**Tracked robot for washing solar panels**

**Who needs it**
- Cleaning contractors and solar plant operators. Hand washing is slow, and it puts people on wet, sloping glass.
- An operator steers it by radio from a safe place, up to 80 m away.

**What it does**
- Drives over the modules on tracks and washes a strip 1300 mm wide with a roller brush and water.
- Drives at 25 m/min or more on slopes to 10 degrees, and works on slopes to 20 degrees.
- Stops by itself before an edge, forwards and backwards.
- Crosses steps of 10 mm between modules.
- Some buyers will later want a second brush at the other end.

**Site**
- Water comes by a hose of 16 mm bore. Use at most 15 L/min at 2 bar.
- The wet hose drags with up to 50 N, from any side, and must stay out of the tracks.
- A safety line is clipped on for steep roofs: 2 kN.
- Sun, dust and wash water: IP65 for the electrics.
- Only soft materials may touch the glass.

**Handling**
- At most 1500 mm wide, for the van.
- At most 50 kg complete. It comes apart without tools into loads of at most 35 kg, for two people to carry.
- 4 hours on a charge; the battery is changed on site without tools.

**Business**
- 300 a year.
- Build cost at most €6,000. Tooling at most €15,000 in all.
- We have our own sheet-metal, machining, welding, coating and assembly shops, and regular suppliers of castings, mouldings, extrusions, rubber, printed parts, electronics and drives.

**Design reasoning**

**Grip comes first**

Wet glass sets the limits, so I start there. I take a grip of 0.44 for wet rubber, still to be tested. My mass target is 39.5 kg, but I size the braking for 42 kg. On 10 degrees the tracks hold 0.44 × 42 × 9.81 × cos 10° = 179 N. The slope takes 72 N and the hose 50 N, which leaves 57 N to brake with. From 533 mm/s that means 105 mm of braking, or about 120 mm with the delays. On 15 degrees only 18 N is left, so a tilt sensor cuts the speed to 367 mm/s, and it stops in about 165 mm. On 20 degrees slope and hose together need 191 N, and the grip is 170 N. There the robot may work only with the hose coming from above and the safety line on. With a tenth less grip it would hardly brake on 15 degrees, so above 10 the controller blocks the drive until the operator confirms that the line is on. A careless press gets past that, so a switch in the line's eye must take it over. The model below has none of the changes I call for, and all of them hold up its release.

The edge sensors must therefore look well ahead. I put four behind the head's front skirt, 340 mm ahead of the front track axles. Two more in the floor's rear corners lead the rear axles by only 47 mm, so it backs at 100 mm/s at most.

**A head that must not fall off the edge**

When the robot stops at an edge, its head is already over it. The brush axis lies 95 mm behind the sensors, so after 165 mm it is 70 mm past the glass. A head on its own castors would follow the surface well, but here it would drop and hook under the module. I hang it from the body instead. Its two arms hook over bushed studs, and spring plungers bear on two stop screws. It can't sink below level, but it floats up 10 degrees. The brush hangs 117 mm ahead of the pivot, so it rises 117 × sin 10° = 20 mm.

The same forks and plungers make the head removable without tools. Its leads and tube have slack for drawing it off 140 mm and setting it down, and the plugs are then undone from above. The side plates have the pivot holes at both ends. At the rear they carry a spray bar now. A second head can hook on there later, but its plungers would meet plain holes, so it wouldn't float.

**Driving a 1300 mm brush within 1500 mm**

A gearmotor in line with the brush is the simplest drive. But one side would then need 662 mm to the bearing's outer face, 35 for a coupling and 145 for the motor. With 669 on the other side that makes 1511 mm. So the motor lies across the middle of the head, and a cross shaft takes the drive to the right end. There a 16 mm wide T5 belt drives the brush at 1:1 in a milled case. The overall width is 690 + 669 = 1359 mm. The motor gives 3.8 N m at 333 rpm, or 3.8 / 0.0625 = 61 N at the bristle tips; whether dirt needs more is to be tested. The cross shaft is ground stainless steel in two sealed bearings. The brush can be lowered 6 mm as it wears.

**Tracks from stock parts**

A moulded track would need its own tool. A standard T10 timing belt, 75 wide and 1160 long, needs none: it comes with a rubber facing, and its wheels are sawn from extruded pulley bar. Each wheel moves it 32 × 10 = 320 mm a turn, so 100 rpm gives 32 m/min.

Each track has a 24 V gearmotor with a brake, rated 7.6 N m at the wheel. At the belt's 50.9 mm pitch radius that is 149 N a side, or 298 N in all, against the 191 N above. The motor's 12 mm shaft shouldn't carry the wheel. At the 19 N m peak the belt pulls 373 N, and 55 mm from the motor's flange that bends the shaft to about 120 MPa, before any keyway. So a stainless drive shaft runs in its own two bearings, one at the side plate and one at the outer plate, and the motor only turns it. A bridge milled to 90 mm and dowelled to both plates lines these bearings up. Four acetal rollers press each lower run down. At the front, two eccentric cams on the idler's axle tension the belt from outside and keep the axle square.

**A dry box**

Moulded shells would look smooth, but a mould for a lid over half a metre long would use up the tooling money. I fold the tub and lid from 5052 sheet, 2 and 1.5 mm thick, and weld the tub watertight. The side plates are 8 mm 6061, laser-cut and then milled where things must fit. Only the small hose cowl is printed. At 300 a year this family of laser-cut, folded, sawn and turned pieces needs jigs, but no moulds or dies.

Water enters by the lid and must cross the box. It does so in unbroken tubes through glands, and the valve sits outside on the front wall. Eighteen nozzles of 0.7 L/min use 12.6 L/min: eleven ahead of the brush and seven at the tail.

The battery holds 25.6 V × 30 Ah = 768 Wh, which at 170 W lasts 4.5 hours. A strap with two thumb screws holds it. A contactor drops out on loss of radio, on the stop button or at an edge, and the track brakes then close. The antenna stands on the lid, because the aluminium box would screen it.

**The hose**

A boom on the lid turns freely and carries the hose 735 mm out, past the tracks on every side. It is 25 mm square tube. At the slot where the hose enters, 50 N at the tip gives about 26 N m on a section modulus of 590 mm³, or 45 MPa, against about 160 for 6063-T6. At the hub's weld 36 N m on 1310 mm³ give 27 MPa, against about 65 in the softened tube. A bought rotary union brings the water in above the swivel. The boom takes the hose's sideways pull into the post. A pull along the boom would go straight to the union, so near the tip a steel strap 25 mm wide ties the hose down through two slits in the boom's floor. It may squeeze the hose no harder than the water presses from inside, 0.2 N/mm². At a friction of 0.3, strap and floor then hold 0.2 × 25 × 19 × (π/2 + 1) × 0.3 = 73 N, against the 50. With the water off they hold less, and the union takes the rest.

**Assembly and service**

The tub is welded and coated first, and gets its wall fittings and partition. The side plates follow, and then the tracks, built outwards. Each drive wheel is pressed up with its shaft and bearings as a unit, and screwed on through the wheel's six voids. Electrics and battery go in from above. The lid follows. The head is built on a bench and hooked on, and the rear spray bar comes last.

**Check against the brief**

- Width washed, 1300 mm: met.
- Speed: met, 32 m/min to 10 degrees, where slope and hose take 122 N of the motors' 298.
- Slope of 20 degrees: missed with the hose pulling downhill; possible only with the hose from above and the line on. A track facing with a grip well above 0.44 × 191 / 170 = 0.49 must be found.
- Edge stop: forwards met on paper but for the brush, with the grip to be tested. The brush turns like the wheels, so until it has run down it can push the robot on with 61 N, or 120 at its motor's peak, more than is left to brake with. Downhill it must turn the other way. Backing at a slant: missed, as up to a quarter of one track can pass the edge first. The rear pair must move to the spray bar's ends, clear of its jets and ahead of both tracks at any slant.
- Steps of 10 mm: missed. The skirt clears 17 mm, and 11 at its lowest setting. But the front sensors stand 28 mm up and are blind below 20, so a rise of more than 8 mm can stop the robot falsely, and less when the head is set lower. The rear pair stands 19 mm up and is blind below 15, which leaves only 4 mm when it backs. For 10 mm at every setting, the front sensors must stand at least 20 + 10 + 6 = 36 mm up and the rear pair 15 + 10 = 25. The hood's front edge and the nozzle pipe must make room for the front ones.
- Soft contact: met on flat glass; belts, bristles and squeegee only. The wheels' aluminium flange rings clear it by just 4.5 mm, so a 10 mm step beside a track can meet them: they need a soft rim. When the robot tips down off a step, the bristles must hold the head up: to be tested.
- Water: met, 12.6 L/min.
- Hose drag: the boom is strong enough on paper; the lid under it, its weld's fatigue, the strap's grip on the hose, and the union behind it are to be tested. The boom clears the tracks, but the head's front corners lie 864 mm out, so a hose pulled forwards can lie on the head. The boom must reach past them.
- Safety line, 2 kN: met on paper. Pulled lengthwise, its two M6 screws see 50 MPa of shear and about 32 of tension, against 450 for A2-70; pulled sideways, the side plate's tail bends at 66 MPa inwards and about 130 outwards, where only the tub's screws hold it, against 240. A pull test is due.
- IP65 and 80 m of radio: to be tested. So is the sealed box's heat in full sun, for battery and drivers.
- Width overall: met, 1359 mm.
- Mass: met, 39.5 to 42 kg. Without its head of about 12 kg the body is at most 30 kg: met.
- Running time: 4.5 hours if the draw averages 170 W; to be tested, as hard brushing uphill takes more. Battery change: met.
- Second brush: missed as it stands. The pivot holes are there, but not the float, nor a motor driver and a socket for it. The side plates' tails need the front's outline, slots and stop screws, the box needs room for both parts, and the safety line an eye that the second head doesn't cover. At 12 kg more, would the buyer accept over 50 kg?
- Cost: not costed; build and jigs must be priced before release. Folded sheet, stock belts and pulley bar serve it, and avoid moulds.

Two weak spots remain. The centre of mass lies only about 120 mm behind the front axles, so these carry about 70% of the weight, and from short handles at mid-length the whole robot would hang nose down. The head must come off first. Someone will still lift it whole, so the handles are 210 mm long and start 63 mm behind the front axles, where a hand can take hold right above the centre of mass. And because the head can't sink, the brush lifts off the glass for a moment while the tracks climb a step. That strip needs a second pass, and whether the buyer accepts this is still to be asked.

design.py (build123d, millimetres) builds the pieces and their assembly, and ends with product, the parts list, where each made piece names the folder of its shop programs. Its other words: bodies: what moves as one, the first standing still; joins: how the copies of a body hold; joints: a tree, each at 0 in the pose drawn; stops: copies that meet at the end of a range; loops: pins that close a linkage; couples: gears, screws, belts and cables; rolls: how it runs on the floor; cables: drawn only; order: each copy with the way it comes from, and how far; show: about six seconds of the product at work; along: threaded on before the wire is fixed; yearly: how many are made in a year; spec: the ratings, loads, sizes and flows of such a product; drives: what moves each axis; tools: tool points with their payload. Part 1 of 5:

FILE: design.py
"""Tracked solar panel cleaning robot with one 1300 mm brush. It drives toward -y; +x is its left side."""

import math

from build123d import *


LEFT, RIGHT = SIDES = (1, -1)
PX, NX, PY, NY, UP, DOWN = (1, 0, 0), (-1, 0, 0), (0, 1, 0), (0, -1, 0), (0, 0, 1), (0, 0, -1)


def polar(radius, angle, centre=(0, 0)):
    return centre[0] + radius * math.cos(math.radians(angle)), centre[1] + radius * math.sin(math.radians(angle))


def bearing_of(a, b):
    """The angle of the line from a to b."""
    return math.degrees(math.atan2(b[1] - a[1], b[0] - a[0]))


def circle_of(radius, count, first=0, centre=(0, 0)):
    return [polar(radius, first + 360 * k / count, centre) for k in range(count)]


# ---------------------------------------------------------------- Standards
G14, G18 = 13.157, 9.728  # ISO 228 pipe threads G1/4 and G1/8
PITCH = {3: 0.5, 4: 0.7, 5: 0.8, 6: 1, 8: 1.25, 10: 1, 12: 1.5, G18: 0.907, G14: 1.337}
TAP_DRILL = {3: 2.5, 4: 3.3, 5: 4.2, 6: 5, 8: 6.8, 10: 9, 12: 10.5, G18: 8.8, G14: 11.8}
CLEAR = {3: 3.4, 4: 4.5, 5: 5.5, 6: 6.6}
CLINCH_HOLE = {3: 4.2, 4: 5.4, 5: 6.4}
DOWEL_D, DOWEL_L = 4, 12  # ISO 2338, in reamed holes
GASKET_T, SQUEEZE = 3, 1  # closed-cell foam
FLOOR_SEAL, FLOOR_SEAL_GAP, SCREW_SEAL = (12, 18, 1.5), 1.2, (3.1, 6.4, 1)  # flat rubber rings, squeezed by a fifth; bonded seals under M3 heads
BEARINGS = {"6002": (15, 32, 9, 20.4), "6802": (15, 24, 5, 17.9), "6804": (20, 32, 7, 23.8), "6902": (15, 28, 7, 19.2),
            "688": (8, 16, 5, 10.6)}  # bore, outside, width, inner ring
KEY, KEY_DEPTH, KEYWAY_TO, SHORT_KEY, LONG_KEY = 5, 3, 9.8, 12, 22  # DIN 6885 on a 15 shaft
SHAFT_D, FIT, LEAD_IN = 15, 0.02, 0.5  # slip fit, in rings that stand still or that a screw clamps against a shoulder
K5 = 0.006  # ground journals in inner rings that turn under a standing load; their outer rings slide in H7 bores
PRESSED = {name: outside - FIT for name, (_, outside, _, _) in BEARINGS.items()}  # N7 seats for outer rings
THIN, SHEET = 1.5, 2  # covers; tub and brackets
EDGE_BREAK = 0.3  # on cut edges: long plates are chamfered, small pieces tumbled, long thin blanks brushed by hand; drawn square

# ---------------------------------------------------------------- Body
SIDE_IN, SIDE_T = 179, 8
SIDE_OUT = SIDE_IN + SIDE_T
FLOOR_Z, RIM_Z, TUB_Y = 24, 135, 281
DECK, TUB_IN = FLOOR_Z + SHEET, SIDE_IN - SHEET
TUB_LIP, TUB_SIDE_Z, TUB_EAR = 14, 108, 20
TUB_SCREWS, TUB_DOWELS = [(y, z) for y in (-258, -130, 110, 258) for z in (38, 97)], [(s * 235, 97) for s in SIDES]
PIVOT_Y, PIVOT_Z, LUG_Y = 338, 60, 354
FORK_W, FORK_ANGLE = 12.25, 25  # head and spray bar hook over bushed studs, and come off when their plungers are drawn
PLUNGER, PLUNGER_PIN, PLUNGER_PLAY, PIN_REACH = (-300, 89), 8, 0.25, 19.5
# The body carries the head: the plungers' pins bear, with 115 N each, on two lock-nutted stop screws, and only bristles and rubber touch the glass.
# From there it floats up, and the brush rises 20. A turn of the screws sets it 2 deeper; the slots end 1.5 degrees down, before the edge sensors go blind
HEAD_SETTING, HEAD_LIFT, LUG_TOP, STOP_SCREW_L, STOP_THREAD = 1.5, 10, 102, 12, 8
BAR_PIN, BLANK_SCREW = (320, 73), (303, 62)
EYE, EYE_HOLE, EYE_HOLE_Y, EYE_THREAD = (50, 30, 10), 18, 14, 15  # for a safety line, rated 2 kN, inside the right side plate's tail
PARTITION_Y, PARTITION_FLANGE = -12, 22
PARTITION_SCREWS = [(PARTITION_Y - 13, z) for z in (48, 97)]
WINDOW_X, WINDOW_Z, WINDOW = 152, 97, (24, 30)  # ways through the partition
LIGHT_Y, LIGHT_Z, LIGHT_L, LIGHT_LEAD_Y = -86, 122, 190, -170
REAR_OUTLET, VENT, CHARGE_INLET = (-125, 98), (-152, 80), (-95, 117)  # x, z in the rear wall
SOCKET, VALVE_SOCKET, SENSOR_SOCKET = (-45, 64), (108, 80), (10, 46)  # x, z in the front wall
HEAD_PLUG, EDGE_PLUG = (18, 26), (16, 22)  # angled: how far the lead lies from the socket's flange, and leaves from its axis
HEAD_DRAW = 140  # the head is drawn so far off its studs, on the slack of its leads and tube, before these are unplugged from above
DRAINS = [(158, -257), (-130, 257)]  # x, y in the floor, at both ends

# ---------------------------------------------------------------- Water valve, outside on the front wall: only unbroken tubes pass through the body
VALVE_AT, VALVE_INLET, VALVE_OUTLETS, VALVE_PORT_H, EARS = (67, 80), (0, -27), [(-8, 27), (8, 27)], 24, 23
VALVE_STUDS = [(VALVE_AT[0] + s * EARS, VALVE_AT[1]) for s in SIDES]
FEED_GLAND, RETURN_GLAND = (132, 53), (128, 107)

# ---------------------------------------------------------------- Electrics inside the body
VOLTS, BATTERY, BATTERY_Y, BATTERY_SOCKET = 25.6, (270, 170, 100), 83, (-110, -60)
BATTERY_TOP = DECK + THIN + BATTERY[2]
STRAP_X, STRAP_Y, STRAP_W, STRAP_T, STRAP_H, POST_FLATS = 141, 120, 30, 3, BATTERY[2] + GASKET_T - SQUEEZE, 8
DRIVER_XS, DRIVER_Z, DRIVER, DRIVER_EARS, DRIVER_PORTS, DRIVER_PLUG_H = (90, 0, -90), 62, (66, 30, 60), 38.5, (-22, 0, 22), 16
FUSE_AT, CONTACTOR_AT, BUS_AT = (-143, -78), (-143, -140), (-143, -218)
FUSE_H, CONTACTOR_H, BUS_H, BOOT_H = 22, 45, 22, 8
FUSE_POLES, CONTACTOR_POLES = [(0, 16), (-8, -16), (8, -16), (-8, 0)], [(-8, 8), (-8, -8), (9, 0)]
BUS_POLES = [(-8, 38), (8, 38), (-8, 22), (-8, 6), (-8, -10), (8, 22), (8, 6)]
BOARD_AT, BOARD, BOARD_Z = (-25, -170), (116, 76, 1.6), FLOOR_Z + 10
BOARD_HOLES = [(a * 54, b * 33) for a in SIDES for b in SIDES] + [(0, 11)]
BOARD_SOCKETS = {"supply": (-42, 31), "coil": (-28, 31), "light": (-17, 31), "right": (-4, 31), "brush": (12, 31), "left": (28, 31), "valve": (42, 31),
                 "right edge": (-14, 21), "stop": (0, 21), "left edge": (14, 21), "antenna": (28, 21), "front edges": (42, 21)}
COVER, COVER_STUD_X = (128, 92, 52), 74
COVER_STUDS = [(BOARD_AT[0] + s * COVER_STUD_X, BOARD_AT[1]) for s in SIDES]
UNIT_STUDS = [(x + s * EARS, y) for x, y in (FUSE_AT, CONTACTOR_AT, BUS_AT) for s in SIDES]
STRAP_STUDS = [(s * STRAP_X, STRAP_Y) for s in SIDES]
FLOOR_STUDS = UNIT_STUDS + COVER_STUDS + STRAP_STUDS

# ---------------------------------------------------------------- Edge sensors
# Four behind the skirt lead the tracks by 340: one in line with each track, and one near each end of the head.
# Wet grip is 0.44 of the 42 kg, and the hose may pull 50 N downhill. The tilt sensor allows 533 mm/s to 10 degrees (57 N to spare: it stops in 120),
# and 367 mm/s beyond (at 15 degrees 18 N: 165). Above 10 degrees it drives only once the operator confirms that the safety line
# is on its eye, and from 15 to 20 also that the hose comes from above (29 N: 110). The rear pair, in the floor's corners, lead by 47: it backs at 100 mm/s at most, and stops in 15.
# At whatever slant it backs toward an edge, three quarters of the nearer track are still on the glass when the first sensor sees it.
END_SENSOR_X, SENSOR_Z, SENSOR, SENSOR_STUD_XS, SENSOR_PLUG_H = 540, 28, (31, 12, 23), (-12, 12), 13
REAR_SENSORS, REAR_SENSOR_H = [(s * 160, 257) for s in SIDES], 38

# ---------------------------------------------------------------- Tracks: T10 belts, 116 teeth, 75 wide
TRACK_X, WHEEL_Y, WHEEL_Z = 232, 210, 58.5
WHEEL_TEETH, WHEEL_D, WHEEL_W, WEB_W, CUP_D = 32, 100, 76, 30, 80
WHEEL_IN, WEB_IN = TRACK_X - WHEEL_W / 2, TRACK_X - WEB_W / 2
CUP_DEPTH = (WHEEL_W - WEB_W) / 2
WHEEL_VOIDS, VOID_D = circle_of(28.5, 6), 16
BELT_W, BELT_TOOTH, FACING_T, PADS = 75, 2.5, 3, 22
RING_D, RING_BORE, RING_T, RING_SCREWS = 108, 70, 3, circle_of(44, 6, 90)
OUTER_IN, OUTER_T, OUTER_L, OUTER_H = 277, 6, 492, 58
OUTER_OUT = OUTER_IN + OUTER_T
CAP_D, CAP_T, CAP_SCREWS = 46, 7, circle_of(17, 4)
CAP_BORE, CAP_SINK, HUB_SINK = 7.5, 4.2, 3.5
BRIDGE_L, BRIDGE_H, BRIDGE_T, BRIDGE_TOP, BRIDGE_YS, BRIDGE_Z = 184, 27, 6, 85, (-84, 0, 84), 65
BRIDGE_SCREW_YS, BRIDGE_DOWEL_Z = (-74, -20, 20, 74), 75
BAR_L, BAR_W, BAR_T = 280, 72, 6
BAR_Z = BRIDGE_TOP - BRIDGE_T - BAR_T
ROLLER_D, ROLLER_W, ROLLER_YS, POST_X = 28, 46, (-126, -42, 42, 126), 29
ROLLER_Z = WHEEL_Z - WHEEL_D / 2 + BELT_TOOTH + ROLLER_D / 2
POST = (10, 12, BAR_Z - ROLLER_Z + 6)
BAR_WINDOWS = [(-116, -52), (-32, 32), (52, 116)]
# Belt tension: two eccentric cams on the idler axle bear on keys in the plates, and move both its ends alike, 2.5 each way.
# From outside, slacken the cap's four screws, turn its centre screw clockwise, and tighten them again
CAM_D, CAM_T, CAM_THROW, AXLE_FLAT, AXLE_END, CAP_SPIGOT = 53, 4, 2.5, 6, 12, 40
CAM_STOP_Y = CAM_D / 2 + KEY / 2 - WHEEL_Y
HANDLE_Y, HANDLE_FRONT, HANDLE_X, HANDLE_Z = 63, -147, 318, 111  # the whole robot's centre of mass lies at about -90
HANDLE_MID, HANDLE_L = (HANDLE_Y + HANDLE_FRONT) / 2, HANDLE_Y - HANDLE_FRONT
ROUND_DOWEL, SLOTTED_DOWEL = BRIDGE_DOWELS = [(s * HANDLE_Y, BRIDGE_DOWEL_Z) for s in SIDES]  # the rear one behind the handle's foot
DOWEL_SLOT, DOWEL_SLIDE = DOWEL_D + FIT, 0.5  # the front dowel's slot in each plate: its width, and its room each way along the dowels' line
MOTOR_PILOT, MOTOR_PILOT_H, MOTOR_SCREWS, TRACK_MOTOR_L = 40, 5, circle_of(35, 4, 45), 160  # 60 square flange
HOUSING_SCREWS, HOUSING_SPIGOT = circle_of(26.5, len(WHEEL_VOIDS)), 20  # each screw and its driver pass through a void of the drive wheel

# ---------------------------------------------------------------- Lid, swivel and boom
LID_Z, CREASE_Z, LID_TOP, BEVEL = RIM_Z + GASKET_T - SQUEEZE, 156, 177, 43
HINGE_X, HINGE, LID_OPEN = 151, (-TUB_Y - 3, 136), 83
LID_R, LID_RETURN = 3, 8  # inside its bends; its face on the gasket
STRUT_FOOT, STRUT_HEAD, STRUT_X, STRUT_EYE, STRUT_TUBE, STRUT_LUG = (-199, 126), (-29, 147), -172.7, (10, 15, 11.2), 140, (7, 30, 13)
STRUT_L = math.dist(STRUT_FOOT, STRUT_HEAD)
STRUT_STROKE = math.dist(STRUT_FOOT, polar(math.dist(HINGE, STRUT_HEAD), bearing_of(HINGE, STRUT_HEAD) + LID_OPEN, HINGE)) - STRUT_L
HINGE_SCREWS, HINGE_ZS = (-7, 7), (124, 146)
LATCH_PIVOT, LATCH_OPEN, LATCH_ZS, KEEPER_Z, KEEPER_SCREWS = (TUB_Y + 6.5, 106), 39, (114, 123), 146, (-5, 5)
BUTTON, ANTENNA = (80, 126), (-80, 126)
LEAD_CLIP_YS, LEAD_Z = (-215, -80, 55), 171
COWL_Y, COWL, COWL_SCREWS = -162, (32, 42, 22), [(s * 11.5, -7) for s in SIDES]
FOOT, FOOT_T, PAD_T, FOOT_SCREWS = 72, 5, 4, [(a * 27, b * 27) for a in SIDES for b in SIDES]
BEARER = (84, 310, 25)
POST_Z, POST_SCREWS, PORT_Z = LID_TOP + PAD_T + FOOT_T, circle_of(13, 4, 45), 197
HUB_D, HUB_Z, HUB_H, BUSH_FLANGE, JOURNAL = 38, 209.5, 31, 2, 24  # the hub stands 3 above and below the boom for its weld
PORT_FACE, PORT_SPOT, PORT_SEAL = 16.5, 18, (13.2, 17, 1.5)  # spot face and sealing ring for ISO 228
POST_TOP = HUB_Z + HUB_H + BUSH_FLANGE + 1  # with the wave washer's room
SWIVEL_CAP_T, ELBOW_Z, O_RING = 2, 282, (13, 2.5)
BOOM, BOOM_WALL, BOOM_L, BOOM_SLOT, BOOM_SLOT_W = 25, 2, 735, (200, 312), 20.5
BOOM_Z = HUB_Z + HUB_H / 2
HOSE_D, HOSE_BORE = 19, 16
BOOM_STRAP = (25, 0.5)  # ties the hose to the boom's floor, so far from the tip as it is wide

# ---------------------------------------------------------------- Head
BRUSH_L, BRUSH_D, BRUSH = 1300, 125, (-455, 62.5)  # a 130 brush at its working radius: the bristles give 2.5 on the glass
CORE_D, CORE_WALL, CROSS_BOLT_X, SLEEVE_D, BRISTLE_ROWS = 40, 2, 630, 48, 60
# The sleeve is fixed at the driven end. At the idle end a slot takes 1.2 of tolerance and 3.4 for 40 K each way, and its tube stops short
SLEEVE_SLIDE, SLEEVE_SHORT, BOLT_SPOT = 5, 3, 17
END_IN, END_T = 652, 4
END_OUT = END_IN + END_T
BEAM_Y, BEAM_T, BEAM_Z, BEAM_TOP = -368, 10, 33, 98
BEAM_FRONT = BEAM_Y - BEAM_T
HOOD_TOP, HOOD_FRONT, HOOD_R = 140, -556, 15
HOOD = [(BEAM_Y, BEAM_TOP + THIN), (-380, BEAM_TOP + THIN), (-414, HOOD_TOP), (-502, HOOD_TOP), (HOOD_FRONT, 100), (HOOD_FRONT, 56)]
HOOD_XS = [s * x for x in (90, 270, 450, 625) for s in SIDES]
TAB_SCREWS = [(-434, 130.5), (-484, 130.5)]
SKIRT_Z, BAND_Z, SKIRT_TOP, SKIRT_RETURN, SKIRT_SCREW_Z, SKIRT_END_SCREW = 17, 46, 74, 50, 66, (-522, 64)
STATIONS = [291 * k for k in range(-2, 3)]  # skirt screws and squeegee hangers
CORNER, CORNER_ZS, CORNER_END_ZS = (12, 10, 64), (38, 63, 88), (50, 76)
STUD_D, STUD_SPIGOT, STUD_COLLAR, STUD_PLAY, WASHER_T = 10, 7.5, 1.5, 0.25, 1.6
ARM_T, ARM_IN, ARM_ZS, ARM_HOLES = 10, SIDE_OUT + STUD_COLLAR + STUD_PLAY, (58, 86), [(-328, 79.5), (-317.5, 69)]
BELT_CENTRES, CASE_ANGLE, BELT_TEETH = 135, 23, 82  # T5 belt, 410 long, 16 wide
CROSS = polar(BELT_CENTRES, CASE_ANGLE, BRUSH)
PULLEY_TEETH, PULLEY_D, PULLEY_L, T5_TOOTH = 26, 40.5, 22.5, 1.2
PLATE_T, PLATE_BOSS = 6, 38
# Brush height: both bearing plates clamp on slots, and the belt case swings about the cross shaft; the brush goes 1 up or 6 down
BRUSH_SETTING, SLOT_NUT, SLOT_NUT_NECK = (-0.5, 2.75), (12, 1.5), (6, 3, 3.6)  # degrees; flange; width, centres and height of the neck
PLATE_OUT = END_OUT + PLATE_T
CASE_R, CASE_DEPTH, CASE_WALL, CASE_FLOOR = 30, 28, 2.5, 3
CASE_SCREWS = [(BELT_CENTRES / 2 + s * 35, 0) for s in SIDES]  # along and across the case
BACK_SCREWS = [(32, -11), (48, 19), (55, -12)]
# The tension wheel bears on the back of the slack span; its eccentric lets out 1.1 of belt or takes up 2.9
IDLER_D, IDLER, ECCENTRIC, ECCENTRIC_SET = 30, (BELT_CENTRES / 2, 10.7), 2.5, 24
SHAFT_HOUSING_SCREWS, CASE_PIVOT, EAR_R = circle_of(22, 4, 45), 34, 28
BEARING_PLATE_D, BEARING_PLATE_SCREWS = 84, [polar(34, angle) for angle in (90, 200, 340)]
STAY, STAY_Z, STAY_SCREW_Y = (8, 22, 8), 116, 7
MOUNT_T, MOTOR_FACE_X, SHAFT_PLATE_X, MOUNT_ZS = 10, -100, -164, (76, 91)
FOOT_STOCK = 0.5  # milled off the feet of motor plate and shaft plate, so that their bores stand square and in line on the beam
BRUSH_MOTOR_L, BRUSH_MOTOR_PILOT, BRUSH_MOTOR_SCREWS = 145, 32, circle_of(22.5, 4, 45)
BRUSH_MOTOR_SHAFT, COUPLING_HUB, SPIDER = 30, 11, 13  # a size 14 jaw coupling: each shaft ends flush in its hub
COUPLING_X, CROSS_START, CROSS_END = MOTOR_FACE_X - BRUSH_MOTOR_SHAFT + COUPLING_HUB, MOTOR_FACE_X - BRUSH_MOTOR_SHAFT - SPIDER, -678
COUPLING_SCREWS = [(6, COUPLING_HUB / 2), (SHAFT_D / 2, 1.5 * COUPLING_HUB + SPIDER)]  # the shaft's radius, and the place along it
CROSS_KEYS = (8, CROSS_START - CROSS_END - 7.5)  # from the shaft's inner end
NOSE_TOP, NOSE_REAR, NOSE_CREASE, NOSE_FRONT, NOSE_SLOPE, NOSE_SIDE_Z, NOSE_CHAMFER = 147.5, -305, -362, -402, 25, 112, 9
NOSE_X, NOSE_SCREW_XS, NOSE_SCREW_S, NOSE_BRACKET_Z, NOSE_BRACKET_T = 128, (-9, 9), 32, 82, 3
WIPER_L, WIPER_TOP, WIPER_Y, WIPER_TILT, WIPER_LEG, WIPER_LIP, BLADE_SETTING, STRIP = 1300, 45, -352.5, 13, 25, 9, 8, (20, 6)
WIPER_XS, WIPER_SCREW_S, BLADE_T, HANGER, HANGER_Z, HANGER_SCREW_Y = [90 * k for k in range(-7, 8)], 14, 3, (20, 20, 22), 60, -361
HANGER_POCKET = (11, 10)
PIPE_D, PIPE_WALL, PLUG_FLANGE, FRONT_PIPE, REAR_PIPE, REAR_BAR_L = 16, 3, 4, (-536, 66), (363, 75.5), 582
# Eleven 110 degree fans, aimed just ahead of the brush, are each 166 wide on the glass; with the rear seven they pass 12.5 L/min
FRONT_NOZZLES, NOZZLE_TILT, ORIFICE = [120 * k for k in range(-5, 6)], 30, 0.9
REAR_NOZZLES, ELBOW_RISE, ELBOW_REACH = [82.5 * k for k in range(-3, 4)], 12, 18
BOSS_D, BOSS_TOP = 14, 14  # welded on each pipe: a flat face and 6 of full thread for its inlet
CLIP_X, CLIP, CLIP_Z, CLIP_SCREW_XS, CLIP_SCREW_Z = 178, (26, 30, 40), 53, (-8, 8), 86
SADDLE_X, SADDLE, SADDLE_GROOVE, SADDLE_SCREWS = 59, (32, 10, 12), (12.8, 8.8), (-11, 11)
TUBE_X, LEAD_X, LEAD_AT, LEAD_GROOVE, TIE_XS = SADDLE_X + 2, SADDLE_X - 4, (HOOD_FRONT + SENSOR[1] / 2 + 1, 77), (5, 8), (-420, -300, -60, 300, 420)
HOOD_SLOT = (13, 16)  # for the water tube and the sensors' leads

# ---------------------------------------------------------------- Turned pieces: (diameter, length) outside, then inside, from z = 0
SEAT, PRESS_SEAT, PLASTIC_PRESS = SHAFT_D - FIT, SHAFT_D + K5, 0.08
ROLLER_SEAT = BEARINGS["688"][1] - PLASTIC_PRESS
AXLE_THREAD, END_THREAD, PLUG_THREAD = 17, 12, 8
STUD = [(STUD_D + FIT, STUD_SPIGOT), (20, STUD_COLLAR), (STUD_D - 0.05, ARM_T + 2 * STUD_PLAY)], [(6.1, STUD_SPIGOT + STUD_COLLAR + ARM_T + 2 * STUD_PLAY)]
STRUT_PIN = [(STRUT_EYE[0] - 0.1, 12), (13, 2)], []
DRIVE_WHEEL = [(CUP_D, CUP_DEPTH), (SHAFT_D, WEB_W), (CUP_D, CUP_DEPTH)]
IDLER_WHEEL = [(CUP_D, CUP_DEPTH), (PRESSED["6002"], 9), (28, WEB_W - 18), (PRESSED["6002"], 9), (CUP_D, CUP_DEPTH)]
DRIVE_SHAFT = [(20 + K5, 12), (22, 22), (PRESS_SEAT, 44.7)], [(12.1, 23), (0, 55.7)]
INNER_HOUSING = [(MOTOR_PILOT - 0.03, 4), (62, 6), (42, 11)], [(28, 5), (BEARINGS["6804"][1], 16)]
OUTER_HOUSING = [(CAP_D, 24), (HOUSING_SPIGOT - 0.03, 3)], [(32, 10), (26, 5), (0, 12)]
SPACER = [(19, 6)], [(15.1, 6)]
IDLER_AXLE = [(AXLE_END - 0.05, 5), (SEAT, 38.8), (19, WEB_W - 18), (SEAT, 38.8), (AXLE_END - 0.05, 5)], []
IDLER_SLEEVE = [(19, 25.8)], [(15.1, 25.8)]
ROLLER = [(ROLLER_D, ROLLER_W)], [(ROLLER_SEAT, 5), (13, ROLLER_W - 10), (ROLLER_SEAT, 5)]
ROLLER_AXLE = [(5.95, 9), (8 - FIT, 6), (10, ROLLER_W - 10), (8 - FIT, 6), (5.95, 9)], []
HUB_CAP = [(CAP_D, CAP_T)], [(CLEAR[6], CAP_T - HUB_SINK), (11, HUB_SINK)]
IDLER_CAP = [(CAP_SPIGOT - 0.1, OUTER_T - 0.3), (CAP_D, CAP_T)], [(AXLE_END, 4.5), (CLEAR[6], 4.7), (11, HUB_SINK)]
SWIVEL_POST = [(11.8, 3), (HUB_D, HUB_Z - BUSH_FLANGE - POST_Z), (JOURNAL - 0.2, POST_TOP - HUB_Z + BUSH_FLANGE)], []
SWIVEL_BUSH = [(40, BUSH_FLANGE), (28 + PLASTIC_PRESS, 10)], [(JOURNAL, 12)]
BOOM_HUB = [(HUB_D, HUB_H)], [(28, HUB_H)]
STUB_PLUG, STUB_SHOULDER = (CORE_D - 2 * CORE_WALL - 0.2, 50), (CORE_D, 4)
CORE_L = BRUSH_L - 2 * STUB_SHOULDER[1]
IDLE_STUB = [STUB_PLUG, STUB_SHOULDER, (19, 3), (SEAT, 8.7)], []
DRIVE_STUB = [STUB_PLUG, STUB_SHOULDER, (19, 3), (SEAT, 25)], []
BEARING_PLATE = [(PLATE_BOSS - 0.2, END_T), (BEARING_PLATE_D, PLATE_T)], [(28, 1), (PRESSED["6002"], 9)]
SHAFT_HOUSING = [(CASE_PIVOT - 0.05, 9.8), (52, 6.5), (35, 2.5)], [(24, 5.3), (BEARINGS["6902"][1], 13.5)]
COLLAR = [(19, 14), (24, 8)], [(15.1, 22)]
IDLER_PULLEY = [(IDLER_D, 16)], [(21, 2), (BEARINGS["6802"][1] - PLASTIC_PRESS, 14)]
IDLER_SPACER = [(18, 6)], [(15.1, 6)]
ECCENTRIC_STUD = [(SEAT, 15.9), (18, 4)], []
PIPE_PLUG = [(PIPE_D - 2 * PIPE_WALL - 0.3, 14), (PIPE_D, PLUG_FLANGE)], []


# ================================================================ Features
def outline(corners, plane=Plane.XY):
    """A sketch through corners (u, v), or (u, v, radius) where they are rounded."""
    with BuildSketch(plane) as sketch:
        Polygon(*[c[:2] for c in corners], align=None)
        for u, v, radius in [c for c in corners if len(c) > 2]:
            fillet(sketch.vertices().sort_by_distance((u, v, 0))[0], radius)
    return sketch.sketch


def slab(corners, plane, thickness, mode=Mode.ADD):
    extrude(outline(corners, plane), amount=thickness, dir=plane.z_dir, mode=mode)


def rectangle(u0, u1, v0, v1, *radius):
    return [(u0, v0, *radius), (u1, v0, *radius), (u1, v1, *radius), (u0, v1, *radius)]


def centred(width, height, *radius):
    return rectangle(-width / 2, width / 2, -height / 2, height / 2, *radius)


def block(x0, x1, y0, y1, z0, z1, mode=Mode.ADD):
    slab(rectangle(x0, x1, y0, y1), Plane.XY.offset(z0), z1 - z0, mode)


def rod(points, way, d, length, mode=Mode.ADD):
    with Locations(*[Plane(p, z_dir=way) for p in points]):
        Cylinder(d / 2, length, align=(Align.CENTER, Align.CENTER, Align.MIN), mode=mode)


def drill(points, way, d, depth):
    rod(points, way, d, depth, Mode.SUBTRACT)


def tap(points, way, size, depth):
    """A blind thread; its tap drill goes three pitches further."""
    drill(points, way, size, depth)
    drill(points, way, TAP_DRILL[size], depth + 3 * PITCH[size])


def countersink(points, way, size, depth):
    """A clearance hole for an ISO 10642 screw."""
    drill(points, way, CLEAR[size], depth)
    with Locations(*[Plane(p, z_dir=way) for p in points]):
        Cone(1.12 * size, CLEAR[size] / 2, 1.12 * size - CLEAR[size] / 2, align=(Align.CENTER, Align.CENTER, Align.MIN), mode=Mode.SUBTRACT)


def seat(point, way, d, depth):
    """A bore with a lead-in."""
    drill([point], way, d, depth)
    with Locations(Plane(point, z_dir=way)):
        Cone(d / 2 + LEAD_IN, d / 2, LEAD_IN, align=(Align.CENTER, Align.CENTER, Align.MIN), mode=Mode.SUBTRACT)


def slot(a, b, width, plane, depth, mode=Mode.SUBTRACT):
    """Round-ended, from centre a to centre b."""
    with BuildSketch(plane) as sketch:
        SlotCenterPoint(((a[0] + b[0]) / 2, (a[1] + b[1]) / 2), b, width)
    extrude(sketch.sketch, amount=depth, dir=plane.z_dir, mode=mode)


def hexagon(flats, plane, height, mode=Mode.ADD):
    slab(circle_of(flats / math.sqrt(3), 6), plane, height, mode)


def keyseat(z, length):
    """For a key on the +x side of a 15 shaft."""
    slot((0, z - (length - KEY) / 2), (0, z + (length - KEY) / 2), KEY, Plane.YZ.offset(SHAFT_D / 2 - KEY_DEPTH), KEY)


def contour(steps, inside=False):
    """The points (r, z) along turned steps, with a lead-in on each edge that stands out."""
    way, points, z = -1 if inside else 1, [], 0
    for k, (d, length) in enumerate(steps):
        drops = [way * (d - steps[j][0]) / 2 if 0 <= j < len(steps) else 2 for j in (k - 1, k + 1)]
        a, b = [min(LEAD_IN, drop / 2, length / 4) if drop > 0 and d else 0 for drop in drops]
        points += [(d / 2 - way * a, z), (d / 2, z + a)] if a else [(d / 2, z)]
        z += length
        points += [(d / 2, z - b), (d / 2 - way * b, z)] if b else [(d / 2, z)]
    return points


def length_of(steps):
    return sum(length for _, length in steps)


def spin(points, mode=Mode.ADD):
    revolve(outline(points, Plane.XZ), Axis.Z, mode=mode)


def turned(outside, inside=()):
    spin(contour(outside) + contour(inside or [(0, length_of(outside))], True)[::-1])


def folded(points, t, radii):
    """The section of a folded sheet that lies to the left of the line through points; radii: inside, one for each bend."""
    ways = [(Vector(*b) - Vector(*a)).normalized() for a, b in zip(points, points[1:])]
    near, far = [], []
    for point, a, b, r in zip(points, ways[:1] + ways, ways + ways[-1:], [0, *radii, 0]):
        shift = Vector(-a.Y - b.Y, a.X + b.X) * (t / (1 + a.dot(b)))
        rounds = [(r + t,), (r,)][:: 1 if a.cross(b).Z > 0 else -1] if r else [(), ()]
        near.append((*point, *rounds[0]))
        far.append((point[0] + shift.X, point[1] + shift.Y, *rounds[1]))
    return near + far[::-1]


def edge_of(plane, distance, angle):
    """The plane turned so that its y points toward angle, and moved that way to the start of a bend."""
    return Plane(plane.from_local_coords(polar(distance, angle)), plane.from_local_coords(polar(1, angle - 90)) - plane.origin, plane.z_dir)


def flange(edge, u0, u1, angle, corners, t, radius=None):
    """Folds a flange toward the edge's z, with that inside radius or one of t, and gives the plane of its outer face."""
    outer = t + (radius or t)
    axis = Axis(edge.from_local_coords((0, 0, outer)), edge.x_dir)
    revolve(outline(rectangle(u0, u1, 0, t), Plane(edge.origin, edge.x_dir, -edge.y_dir)), axis, angle)
    face = Plane(axis.position - edge.z_dir.rotate(Axis((0, 0, 0), edge.x_dir), angle) * outer, edge.x_dir, edge.z_dir.rotate(Axis((0, 0, 0), edge.x_dir), angle))
    slab(corners, face, t)
    return face


def toothed(d, teeth, depth, top, root):
    """The outline of a timing pulley, with a groove toward +x."""
    flanks = [(d / 2, -top), (d / 2 - depth, -root), (d / 2 - depth, root), (d / 2, top)]
    return [polar(r, 360 * k / teeth + math.degrees(math.asin(w / 2 / r))) for k in range(teeth) for r, w in flanks]


def round_belt(centres, radius, count):
    """Places at even steps round a belt's line, from the top of its +x wheel; their x points out of the belt."""
    half, places = centres + math.pi * radius, []
    for k in range(count):
        side, s = divmod(2 * half * k / count + 1e-9, half)
        u, v = (centres / 2 - s, radius) if s < centres else polar(radius, 90 + math.degrees((s - centres) / radius), (-centres / 2, 0))
        places.append(Rot(Z=180 * side) * Location((u, v), 90 + max(0, math.degrees((s - centres) / radius))))
    return places


def at_x(x, points):
    return [(x, y, z) for y, z in points]


def at_y(y, points):
    return [(x, y, z) for x, z in points]


def at_z(z, points):
    return [(x, y, z) for x, y in points]


def about(centre, points):
    return [(centre[0] + u, centre[1] + v) for u, v in points]


def on_case(points):
    """From along and across the belt case to y and z."""
    return [polar(v, CASE_ANGLE + 90, polar(u, CASE_ANGLE, BRUSH)) for u, v in points]


def facet(start, angle, s=0, x=0):
    """The plane of a sloping sheet's outer face, s from start toward angle in the y-z plane; its z points out of the sheet."""
    return Plane((x, *polar(s, angle, start)), PX, (0, *polar(1, angle + (90 if math.cos(math.radians(angle)) > 0 else -90))))


def on_facet(plane, xs, height=0):
    return [plane.from_local_coords((x, 0, height)) for x in xs]


HOOD_REAR_SLOPE, HOOD_FRONT_SLOPE = [bearing_of(a, b) for a, b in (HOOD[1:3], HOOD[3:5])]
SADDLE_FACES = [facet(HOOD[2], 180, 16, SADDLE_X), facet(HOOD[2], 180, 68, SADDLE_X), facet(HOOD[3], HOOD_FRONT_SLOPE, 22, SADDLE_X)]
HOOD_INLET = facet(HOOD[1], HOOD_REAR_SLOPE, 17, SADDLE_X).offset(-THIN)
NOSE_FACE = facet((NOSE_CREASE, NOSE_TOP), 180 + NOSE_SLOPE, NOSE_SCREW_S)
WIPER_FACE = facet((WIPER_Y, WIPER_TOP), WIPER_TILT - 90, WIPER_SCREW_S)
DRIVE, IDLE = (WHEEL_Y, WHEEL_Z), (-WHEEL_Y, WHEEL_Z)
PIVOTS, BOARD_POINTS = [(-PIVOT_Y, PIVOT_Z), (PIVOT_Y, PIVOT_Z)], about(BOARD_AT, BOARD_HOLES)
SENSOR_XS = [s * x for x in (END_SENSOR_X, TRACK_X) for s in SIDES]
SENSOR_STUDS = [(x + dx, SENSOR_Z + SENSOR[2] - 3) for x in SENSOR_XS for dx in SENSOR_STUD_XS]
EYE_SCREWS = [BLANK_SCREW, PIVOTS[1]]
NOZZLE_WAY = (0, *polar(1, NOZZLE_TILT - 90))
NOSE_SCREWS = [s * NOSE_X + x for s in SIDES for x in NOSE_SCREW_XS]
CLIP_SCREWS = [(s * CLIP_X + x, CLIP_SCREW_Z) for s in SIDES for x in CLIP_SCREW_XS]
DRIVER_SCREWS = [(x + s * DRIVER_EARS, DRIVER_Z) for x in DRIVER_XS for s in SIDES]
TUB_HINGE_SCREWS, LID_HINGE_SCREWS = [[(s * HINGE_X + x, z) for s in SIDES for x in HINGE_SCREWS] for z in HINGE_ZS]
TUB_LATCH_SCREWS = [(s * HINGE_X, z) for s in SIDES for z in LATCH_ZS]
LID_LATCH_SCREWS = [(s * HINGE_X + x, KEEPER_Z) for s in SIDES for x in KEEPER_SCREWS]
CORNER_SCREWS = [(s * (END_IN - CORNER[0] / 2), z) for s in SIDES for z in CORNER_ZS]
END_SCREWS = [(BEAM_FRONT - CORNER[1] / 2, z) for z in CORNER_END_ZS]
ARM_SCREWS = [(s * (ARM_IN + ARM_T / 2), z) for s in SIDES for z in ARM_ZS]
MOUNT_SCREWS = [(x - MOUNT_T / 2, z) for x in (MOTOR_FACE_X, SHAFT_PLATE_X) for z in MOUNT_ZS]
HOOD_SCREWS = [(x, BEAM_Y - BEAM_T / 2) for x in HOOD_XS]
STAY_SCREWS = [(BRUSH[0] + s * STAY_SCREW_Y, STAY_Z + STAY[2] / 2) for s in SIDES]
KEY_HOLE = polar(math.dist(END_SCREWS[1], BRUSH), bearing_of(BRUSH, END_SCREWS[1]) - CASE_ANGLE)
ECCENTRIC_SCREW = polar(-ECCENTRIC, ECCENTRIC_SET, IDLER)
PLATE_SCREWS = {LEFT: about(BRUSH, BEARING_PLATE_SCREWS), RIGHT: on_case(BACK_SCREWS)}


def travel_of(point, side):
    """The highest and the lowest place of a point of that side's bearing plate."""
    guide = BRUSH if side == LEFT else point
    swung = [polar(math.dist(CROSS, guide), bearing_of(CROSS, guide) + angle, CROSS) for angle in BRUSH_SETTING]
    return about((point[0] - guide[0], point[1] - guide[1]), swung)


def fork(pivot, angle):
    """Open toward angle, through a plate that starts at x = 0."""
    slot(pivot, polar(60, angle, pivot), FORK_W, Plane.YZ, ARM_T)


def cam_guide(plane, depth, width, z=WHEEL_Z):
    """The slot in which one end of the idler axle slides, and the seat of the key that its cam bears on; the plane's z points into the plate."""
    up = plane.y_dir.Z
    slot((-WHEEL_Y - CAM_THROW, up * z), (-WHEEL_Y + CAM_THROW, up * z), width, plane, depth)
    slot(*[(CAM_STOP_Y, up * z + s * (LONG_KEY - KEY) / 2) for s in SIDES], KEY, plane, KEY / 2)


def dowel_seats(plane, depth, z=BRIDGE_DOWEL_Z):
    """For the bridge: its rear dowel locates in a reamed hole, its front one only sets the angle, in a slot; the plane's z points into the plate."""
    v = plane.y_dir.Z * z
    drill([plane.from_local_coords((ROUND_DOWEL[0], v))], plane.z_dir, DOWEL_D, depth)
    slot(*[(SLOTTED_DOWEL[0] + s * DOWEL_SLIDE, v) for s in SIDES], DOWEL_SLOT, plane, depth)


# ================================================================ Body
def side_plate(side):
    """Its inner face lies at x = 0."""
    pivot, out = PIVOTS[0], (-side, 0, 0)
    arm, angle = math.dist(PLUNGER, pivot), bearing_of(pivot, PLUNGER)
    short = math.degrees((PLUNGER_PLAY - 0.1) / arm)
    plane, face = Plane.YZ.offset(min(0, side * SIDE_T)), side * SIDE_T
    with BuildPart() as part:
        slab([(-295, FLOOR_Z, 8), (295, FLOOR_Z, 8), (327, 49, 8), (LUG_Y, 49, 3), (LUG_Y, 99, 3), (321, 99, 7), (321, RIM_Z, 2),
              (-290, RIM_Z, 2), (-290, LUG_TOP, 6), (-LUG_Y, LUG_TOP, 3), (-LUG_Y, 49, 3), (-327, 49, 8)], plane, SIDE_T)
        with BuildSketch(plane):  # the plunger's travel
            with BuildLine() as travel:
                CenterArc(pivot, arm, angle - HEAD_LIFT + short, HEAD_LIFT + HEAD_SETTING - 2 * short)
            SlotArc(travel.wire(), PLUNGER_PIN + 2 * PLUNGER_PLAY)
        extrude(amount=SIDE_T, mode=Mode.SUBTRACT)
        drill([(face / 2, PLUNGER[0], LUG_TOP)], DOWN, 4, LUG_TOP - PLUNGER[1] - 2)  # for the stop screw
        cam_guide(Plane((face, 0, 0), PY, out), SIDE_T, AXLE_END)
        seat((face, *DRIVE), out, MOTOR_PILOT, SIDE_T)
        countersink(at_x(face, about(DRIVE, MOTOR_SCREWS) + TUB_SCREWS + PARTITION_SCREWS), out, 5, SIDE_T)
        drill(at_x(face, about(DRIVE, HOUSING_SCREWS)), out, 4, SIDE_T)
        drill(at_x(face, TUB_DOWELS), out, DOWEL_D, SIDE_T)
        dowel_seats(Plane((face, 0, 0), PY, out), SIDE_T)
        drill(at_x(face, [(y, BRIDGE_Z) for y in BRIDGE_SCREW_YS]), out, 5, SIDE_T)
        drill(at_x(face, PIVOTS), out, STUD_D, SIDE_T)
        drill([(face, *BAR_PIN)], out, 6.2, SIDE_T)
        drill([(face, -PLUNGER[0], PLUNGER[1])], out, 8.2, SIDE_T)  # with the blanked M6 below it, for a second head
        drill([(face, *BLANK_SCREW)], out, 6 if side == LEFT else CLEAR[6], SIDE_T)  # on the right, the line eye's screw passes here
        if side == LEFT:
            drill([(face, LIGHT_LEAD_Y, LIGHT_Z)], out, 4.5, SIDE_T)  # potted round the light's lead
        else:
            countersink([(face, *STRUT_FOOT)], out, 5, SIDE_T)
    return part.part


def make_left_side_plate():
    return side_plate(LEFT)


def make_right_side_plate():
    return side_plate(RIGHT)


def make_tub():  # floor and end walls; welded all round to its two sides, it is the sealed housing of the electrics
    y, lip = TUB_Y, TUB_Y - TUB_LIP
    with BuildPart() as part:
        slab(folded([(-lip, RIM_Z), (-y, RIM_Z), (-y, FLOOR_Z), (y, FLOOR_Z), (y, RIM_Z), (lip, RIM_Z)], SHEET, [SHEET] * 4), Plane.YZ.offset(-TUB_IN), 2 * TUB_IN)
        for points, d in ((FLOOR_STUDS, 4), (BOARD_POINTS, CLINCH_HOLE[3]), (REAR_SENSORS + DRAINS, 12.5)):
            drill(at_z(FLOOR_Z, points), UP, d, SHEET)
        for points, d in ((TUB_HINGE_SCREWS, CLINCH_HOLE[3]), (VALVE_STUDS, 4), ([VALVE_SOCKET, SENSOR_SOCKET], 12.5), ([RETURN_GLAND], 14.5), ([SOCKET, FEED_GLAND], 16.5)):
            drill(at_y(-TUB_Y, points), PY, d, SHEET)
        for points, d in ((TUB_LATCH_SCREWS, CLEAR[3]), ([REAR_OUTLET], 14.5), ([VENT], 8.5), ([CHARGE_INLET], 12.5)):
            drill(at_y(TUB_Y, points), NY, d, SHEET)
    return part.part


def make_tub_side():  # the side plate is bedded on it in sealant
    ear, r = TUB_Y - TUB_EAR, 2 * SHEET
    half = [(TUB_Y, FLOOR_Z, r), (TUB_Y, RIM_Z, r), (ear, RIM_Z, 1), (ear, TUB_SIDE_Z, r)]
    with BuildPart() as part:
        slab(half + [(-y, z, radius) for y, z, radius in half[::-1]], Plane.YZ, SHEET)
        for points, d in ((TUB_SCREWS, CLINCH_HOLE[5]), (TUB_DOWELS, DOWEL_D + 0.2), (about(DRIVE, MOTOR_SCREWS) + PARTITION_SCREWS, CLEAR[5]), ([DRIVE], MOTOR_PILOT + 1)):
            drill(at_x(0, points), PX, d, SHEET)
    return part.part


def make_partition():
    base, x, low, high = Plane.XZ.offset(-PARTITION_Y), TUB_IN - 2 * SHEET, DECK + 10, TUB_SIDE_Z
    with BuildPart() as part:
        slab(rectangle(-x, x, DECK + 2.5, RIM_Z - 2), base, SHEET)
        for turn, u0, u1 in ((0, -high, -low), (180, low, high)):
            flange(edge_of(base, x, turn), u0, u1, 90, rectangle(u0, u1, 0, PARTITION_FLANGE - 2 * SHEET), SHEET)
        for side in SIDES:
            drill(at_x(side * TUB_IN, PARTITION_SCREWS), (-side, 0, 0), CLINCH_HOLE[5], SHEET)
            slot((side * WINDOW_X, WINDOW_Z - WINDOW[0] / 2), (side * WINDOW_X, WINDOW_Z + WINDOW[0] / 2), WINDOW[1], base, SHEET)
        drill(at_y(PARTITION_Y, DRIVER_SCREWS), NY, CLINCH_HOLE[4], SHEET)
    return part.part


def make_lid_gasket():
    with BuildPart() as part:
        slab(centred(2 * SIDE_OUT, 2 * TUB_Y), Plane.XY, GASKET_T)
        slab(centred(2 * SIDE_IN, 2 * (TUB_Y - TUB_LIP), 4), Plane.XY, GASKET_T, Mode.SUBTRACT)
    return part.part


def make_battery_tray():
    y, x = BATTERY[1] / 2 + 2 * THIN, STRAP_X + 10
    with BuildPart() as part:
        slab(folded([(-y, 20), (-y, 0), (y, 0), (y, 20)], THIN, [THIN] * 2), Plane.YZ.offset(-x), 2 * x)
        drill([(x, y - BATTERY_Y, 0) for x, y in STRAP_STUDS], UP, CLEAR[4], THIN)
    return part.part


def make_battery_post():
    with BuildPart() as part:
        hexagon(POST_FLATS, Plane.XY, STRAP_H)
        tap([(0, 0, 0)], UP, 4, 10)
        tap([(0, 0, STRAP_H)], DOWN, 4, 10)
    return part.part


def make_battery_strap():  # it slides out from under two slackened thumb screws, and the pack lifts out by its handle
    with BuildPart() as part:
        slab(centred(2 * STRAP_X + 20, STRAP_W, 3), Plane.XY, STRAP_T)
        for side in SIDES:
            slot((side * STRAP_X, 0), (side * STRAP_X, -STRAP_W), CLEAR[4], Plane.XY, STRAP_T)
    return part.part


def make_battery_pad():
    with BuildPart() as part:
        slab(centred(20, STRAP_W, 2), Plane.XY, GASKET_T)
    return part.part


def make_board_cover():  # keeps drips off the board while the lid is open; the leads leave by its open sides
    (w, length, h), foot = COVER, COVER_STUD_X + 8
    with BuildPart() as part:
        slab(folded([(-foot, 0), (-w / 2, 0), (-w / 2, h), (w / 2, h), (w / 2, 0), (foot, 0)], THIN, [THIN] * 4), Plane.XZ.offset(-length / 2), length)
        drill([(s * COVER_STUD_X, 0, 0) for s in SIDES], UP, CLEAR[4], THIN)
    return part.part


def make_controller_board():
    with BuildPart() as part:
        slab(centred(*BOARD[:2]), Plane.XY, BOARD[2])
        drill(at_z(0, BOARD_HOLES), UP, 3.2, BOARD[2])
    return part.part


def make_line_eye():  # it stands on y = 0, on a screw of its own and that of the spray bar's stud
    w, h, t = EYE
    with BuildPart() as part:
        slab([(-w / 2, 0), (w / 2, 0), (w / 2, h, 9), (-w / 2, h, 9)], Plane.XY.offset(-t / 2), t)
        drill([(0, EYE_HOLE_Y, -t / 2)], UP, EYE_HOLE, t)
        tap([(s * math.dist(*EYE_SCREWS) / 2, 0, 0) for s in SIDES], PY, 6, EYE_THREAD)
    return part.part


def make_pivot_stud():  # its spigot is pressed in and takes the load; the screw draws its collar tight
    with BuildPart() as part:
        turned(*STUD)
    return part.part

# ================================================================ Tracks
WHEEL_SECTION = toothed(WHEEL_D, WHEEL_TEETH, BELT_TOOTH + 0.1, 6.2, 3.8)


def wheel(bore):
    """Cut from T10 pulley bar."""
    slab(WHEEL_SECTION, Plane.XY, WHEEL_W)
    drill(at_z(0, WHEEL_VOIDS), UP, VOID_D, WHEEL_W)
    spin([(0, 0), *contour(bore, True), (0, WHEEL_W)], Mode.SUBTRACT)
    tap(at_z(0, RING_SCREWS), UP, 3, 8)
    tap(at_z(WHEEL_W, RING_SCREWS), DOWN, 3, 8)


def make_drive_wheel():
    with BuildPart() as part:
        wheel(DRIVE_WHEEL)
        block(0, KEYWAY_TO, -KEY / 2, KEY / 2, CUP_DEPTH, CUP_DEPTH + WEB_W, Mode.SUBTRACT)
    return part.part


def make_idler_wheel():
    with BuildPart() as part:
        wheel(IDLER_WHEEL)
    return part.part


def make_flange_ring():
    with BuildPart() as part:
        rod([(0, 0, 0)], UP, RING_D, RING_T)
        drill([(0, 0, 0)], UP, RING_BORE, RING_T)
        countersink(at_z(RING_T, RING_SCREWS), DOWN, 3, RING_T)
    return part.part


DRIVE_SHAFT_X = SIDE_OUT - 4
WHEEL_KEY_Z, MOTOR_KEYWAY = TRACK_X - DRIVE_SHAFT_X, (4, 7.8, 19)  # width, reach and length; DIN 6885 on a 12 shaft


def make_drive_shaft():  # it runs in its own two bearings; the gearmotor's 12 shaft floats in its hollow end and drives it by a 4 key
    with BuildPart() as part:
        turned(*DRIVE_SHAFT)
        tap([(0, 0, length_of(DRIVE_SHAFT[0]))], DOWN, 6, END_THREAD)  # its screw clamps the outer bearing's ring, spacer and wheel
        keyseat(WHEEL_KEY_Z, LONG_KEY)
        block(0, MOTOR_KEYWAY[1], -MOTOR_KEYWAY[0] / 2, MOTOR_KEYWAY[0] / 2, 0, MOTOR_KEYWAY[2], Mode.SUBTRACT)
    return part.part


def make_inner_housing():
    with BuildPart() as part:
        turned(*INNER_HOUSING)
        drill(at_z(4, HOUSING_SCREWS), UP, CLEAR[4], 6)
    return part.part


def make_outer_housing():  # its bearing slides, on a wave spring
    with BuildPart() as part:
        turned(*OUTER_HOUSING)
        tap(at_z(24, CAP_SCREWS), DOWN, 4, 8.5)
        drill([(0, 0, 27)], DOWN, 6, 12)
    return part.part


def make_spacer():
    with BuildPart() as part:
        turned(*SPACER)
    return part.part


AXLE_L, AXLE_FLAT_L = length_of(IDLER_AXLE[0]), IDLER_AXLE[0][0][1] + CAM_T + 0.5


def make_idler_axle():  # a flat at each end keys its cam
    with BuildPart() as part:
        turned(*IDLER_AXLE)
        for z in (0, AXLE_L - AXLE_FLAT_L):
            block(AXLE_FLAT, SHAFT_D, -SHAFT_D, SHAFT_D, z, z + AXLE_FLAT_L, Mode.SUBTRACT)
        tap([(0, 0, AXLE_L)], DOWN, 6, AXLE_THREAD)
    return part.part


def make_idler_sleeve():
    with BuildPart() as part:
        turned(*IDLER_SLEEVE)
    return part.part


def make_tension_cam():  # the idler cap's screws clamp the outer one to the plate
    with BuildPart() as part:
        rod([(0, CAM_THROW, 0)], UP, CAM_D, CAM_T)
        with BuildSketch():
            Circle(SHAFT_D / 2 + 0.1)
            with Locations((AXLE_FLAT + 0.1, 0)):
                Rectangle(SHAFT_D, SHAFT_D, align=(Align.MIN, Align.CENTER), mode=Mode.SUBTRACT)
        extrude(amount=CAM_T, mode=Mode.SUBTRACT)
        drill(at_z(0, CAP_SCREWS), UP, 4, CAM_T)
    return part.part


def make_bridge():  # milled to width and dowelled to both plates, it lines up the drive shaft's bearings
    x, z = (OUTER_IN - SIDE_OUT) / 2, BRIDGE_Z - BRIDGE_TOP
    with BuildPart() as part:
        block(-x, x, -BRIDGE_L / 2, BRIDGE_L / 2, -BRIDGE_H, 0)
        block(BRIDGE_T - x, x - BRIDGE_T, -BRIDGE_L / 2, BRIDGE_L / 2, -BRIDGE_H, -BRIDGE_T, Mode.SUBTRACT)
        drill([(s * POST_X, y, 0) for s in SIDES for y in ROLLER_YS[1:3]], DOWN, CLEAR[5], BRIDGE_T)
        drill([(x, y, z) for y in (*BRIDGE_YS, -HANDLE_Y, HANDLE_Y)], NX, 5, BRIDGE_T)
        drill([(-x, y, z) for y in BRIDGE_SCREW_YS], PX, CLEAR[5], BRIDGE_T)
        drill([(x, y, z) for y in BRIDGE_SCREW_YS], NX, 9, BRIDGE_T)  # the inner screws and their driver pass here
        drill(at_x(-x, about((0, -BRIDGE_TOP), BRIDGE_DOWELS)), PX, DOWEL_D, 2 * x)
    return part.part


def make_roller_bar():
    with BuildPart() as part:
        slab(centred(BAR_W, BAR_L, 3), Plane.XY, BAR_T)
        for ends in BAR_WINDOWS:
            slab(rectangle(-22, 22, *ends, 8), Plane.XY, BAR_T, Mode.SUBTRACT)
        drill([(s * POST_X, y, 0) for s in SIDES for y in ROLLER_YS], UP, CLEAR[5], BAR_T)
    return part.part


def make_roller_post():
    with BuildPart() as part:
        slab(centred(*POST[:2]), Plane.XY.offset(-POST[2]), POST[2])
        drill([(-POST[0] / 2, 0, ROLLER_Z - BAR_Z)], PX, 6, POST[0])
        tap([(0, 0, 0)], DOWN, 5, 11.5)
    return part.part


def make_roller():
    with BuildPart() as part:
        turned(*ROLLER)
    return part.part


def make_roller_axle():
    with BuildPart() as part:
        turned(*ROLLER_AXLE)
    return part.part


def outer_plate(side):
    """Its inner face lies at x = 0, the wheels' axes at z = 0."""
    out = (side, 0, 0)
    with BuildPart() as part:
        slab(centred(OUTER_L, OUTER_H, 26), Plane.YZ.offset(min(0, side * OUTER_T)), OUTER_T)
        drill([(0, WHEEL_Y, 0)], out, HOUSING_SPIGOT, OUTER_T)
        drill(at_x(0, about((WHEEL_Y, 0), CAP_SCREWS)), out, CLEAR[4], OUTER_T)
        drill([(0, y, BRIDGE_Z - WHEEL_Z) for y in (*BRIDGE_YS, -HANDLE_Y, HANDLE_Y)], out, CLEAR[5], OUTER_T)
        drill([(0, HANDLE_FRONT, BRIDGE_Z - WHEEL_Z)], out, 5, OUTER_T)  # tapped for the handle's front foot
        dowel_seats(Plane((0, 0, 0), PY, out), OUTER_T, BRIDGE_DOWEL_Z - WHEEL_Z)
        cam_guide(Plane((0, 0, 0), PY, out), OUTER_T, CAP_SPIGOT, 0)  # under the idler cap
    return part.part


def make_left_outer_plate():
    return outer_plate(LEFT)


def make_right_outer_plate():
    return outer_plate(RIGHT)


def cap(steps):
    height = length_of(steps[0])
    with BuildPart() as part:
        turned(*steps)
        drill(at_z(height, CAP_SCREWS), DOWN, CLEAR[4], height)
        drill(at_z(height, CAP_SCREWS), DOWN, CAP_BORE, CAP_SINK)
    return part.part


def make_hub_cap():
    return cap(HUB_CAP)


def make_idler_cap():  # its spigot, with the screws in it, turns and slides in the outer plate; clamped, cap and cam hold by friction
    return cap(IDLER_CAP)


# ================================================================ Lid, swivel and boom
def make_lid():  # its four corner seams, which are welded and dressed before coating, are drawn open
    top = Plane((0, 0, LID_TOP), PX, DOWN)
    slope = math.degrees(math.atan2(LID_TOP - CREASE_Z, BEVEL))
    upper, lower = [(LID_R + THIN) * math.tan(math.radians(a / 2)) for a in (slope, 90 - slope)]
    bevel, skirt = math.hypot(BEVEL, LID_TOP - CREASE_Z) - upper - lower, CREASE_Z - LID_Z - lower - LID_R - THIN
    x, y = SIDE_OUT - BEVEL - upper, TUB_Y - BEVEL - upper
    with BuildPart() as part:
        slab(centred(2 * x, 2 * y), top, THIN)
        for angle, distance, half, full in ((0, x, y, TUB_Y), (90, y, x, SIDE_OUT), (180, x, y, TUB_Y), (270, y, x, SIDE_OUT)):
            near, far, end = half - 0.3, full - lower - 0.7, full - THIN - 0.1
            face = flange(edge_of(top, distance, angle), -near, near, slope, [(-near, 0), (near, 0), (far, bevel), (-far, bevel)], THIN, LID_R)
            wall = flange(edge_of(face, bevel, 90), -far, far, 90 - slope, [(-far, 0), (far, 0), (end, 1), (end, skirt), (-end, skirt), (-end, 1)], THIN, LID_R)
            root, land = full - LID_R - THIN - 0.2, LID_RETURN - LID_R - THIN
            flange(edge_of(wall, skirt, 90), -root, root, 90, [(-root, 0), (root, 0), (root - land, land), (land - root, land)], THIN, LID_R)
        drill(at_z(LID_TOP, FOOT_SCREWS), DOWN, CLEAR[5], THIN)
        drill(at_z(LID_TOP, about((0, COWL_Y), COWL_SCREWS)), DOWN, CLEAR[3], THIN)
        drill([(*BUTTON, LID_TOP)], DOWN, 19.3, THIN)
        drill([(*ANTENNA, LID_TOP)], DOWN, 12.5, THIN)
        slot((0, COWL_Y - 11), (0, COWL_Y - 33), 13, Plane.XY.offset(LID_TOP - THIN), THIN)
        drill(at_y(-TUB_Y, LID_HINGE_SCREWS), PY, CLINCH_HOLE[3], THIN)
        drill(at_y(TUB_Y, LID_LATCH_SCREWS), NY, CLINCH_HOLE[3], THIN)
    return part.part


def make_cowl():
    w, length, h = COWL
    with BuildPart() as part:
        slab([(0, 0), (0, h, 1.5), (-12, h, 4), (-length, 1.5), (-length, 0)], Plane.YZ.offset(-w / 2), w)
        slab([(-3, 0), (-3, h - 3), (-12, h - 3), (3.5 - length, 1), (3.5 - length, 0)], Plane.YZ.offset(-6.5), 13, Mode.SUBTRACT)
        drill([(0, 0, 10)], NY, 13, 3)
        drill(at_z(0, COWL_SCREWS), UP, 2.3, 10)
    return part.part


def make_foot_pad():
    with BuildPart() as part:
        slab(centred(FOOT + 2, FOOT + 2, 7), Plane.XY, PAD_T)
        drill(at_z(0, FOOT_SCREWS), UP, CLEAR[5], PAD_T)
    return part.part


def make_swivel_foot():
    with BuildPart() as part:
        slab(centred(FOOT, FOOT, 7), Plane.XY, FOOT_T)
        drill([(0, 0, 0)], UP, 12, FOOT_T)
        drill(at_z(0, FOOT_SCREWS), UP, 5, FOOT_T)
        countersink(at_z(0, POST_SCREWS), UP, 4, FOOT_T)
    return part.part


def make_swivel_bearer():  # bonded under the lid, it spreads the boom's moment
    w, length, h = BEARER
    with BuildPart() as part:
        slab(folded([(w / 2, -h), (w / 2, 0), (-w / 2, 0), (-w / 2, -h)], THIN, [THIN] * 2), Plane.XZ.offset(-length / 2), length)
        drill(at_z(0, FOOT_SCREWS), DOWN, CLEAR[5], THIN)
    return part.part


def make_strut_lug():
    with BuildPart() as part:
        slab(centred(*STRUT_LUG[1:]), Plane.YZ, STRUT_LUG[0])
        drill([(0, 0, 0)], PX, 5, STRUT_LUG[0])
    return part.part


def strut_pin(bore):
    with BuildPart() as part:
        turned(*STRUT_PIN)
        drill([(0, 0, 0)], UP, bore, length_of(STRUT_PIN[0]))
    return part.part


def make_strut_pin():  # tapped M5
    return strut_pin(5)


def make_strut_bush():
    return strut_pin(CLEAR[5])


POST_FOOT = POST_Z - 3
POST_THREAD, POST_BORE = 11, POST_TOP - PORT_Z + 2
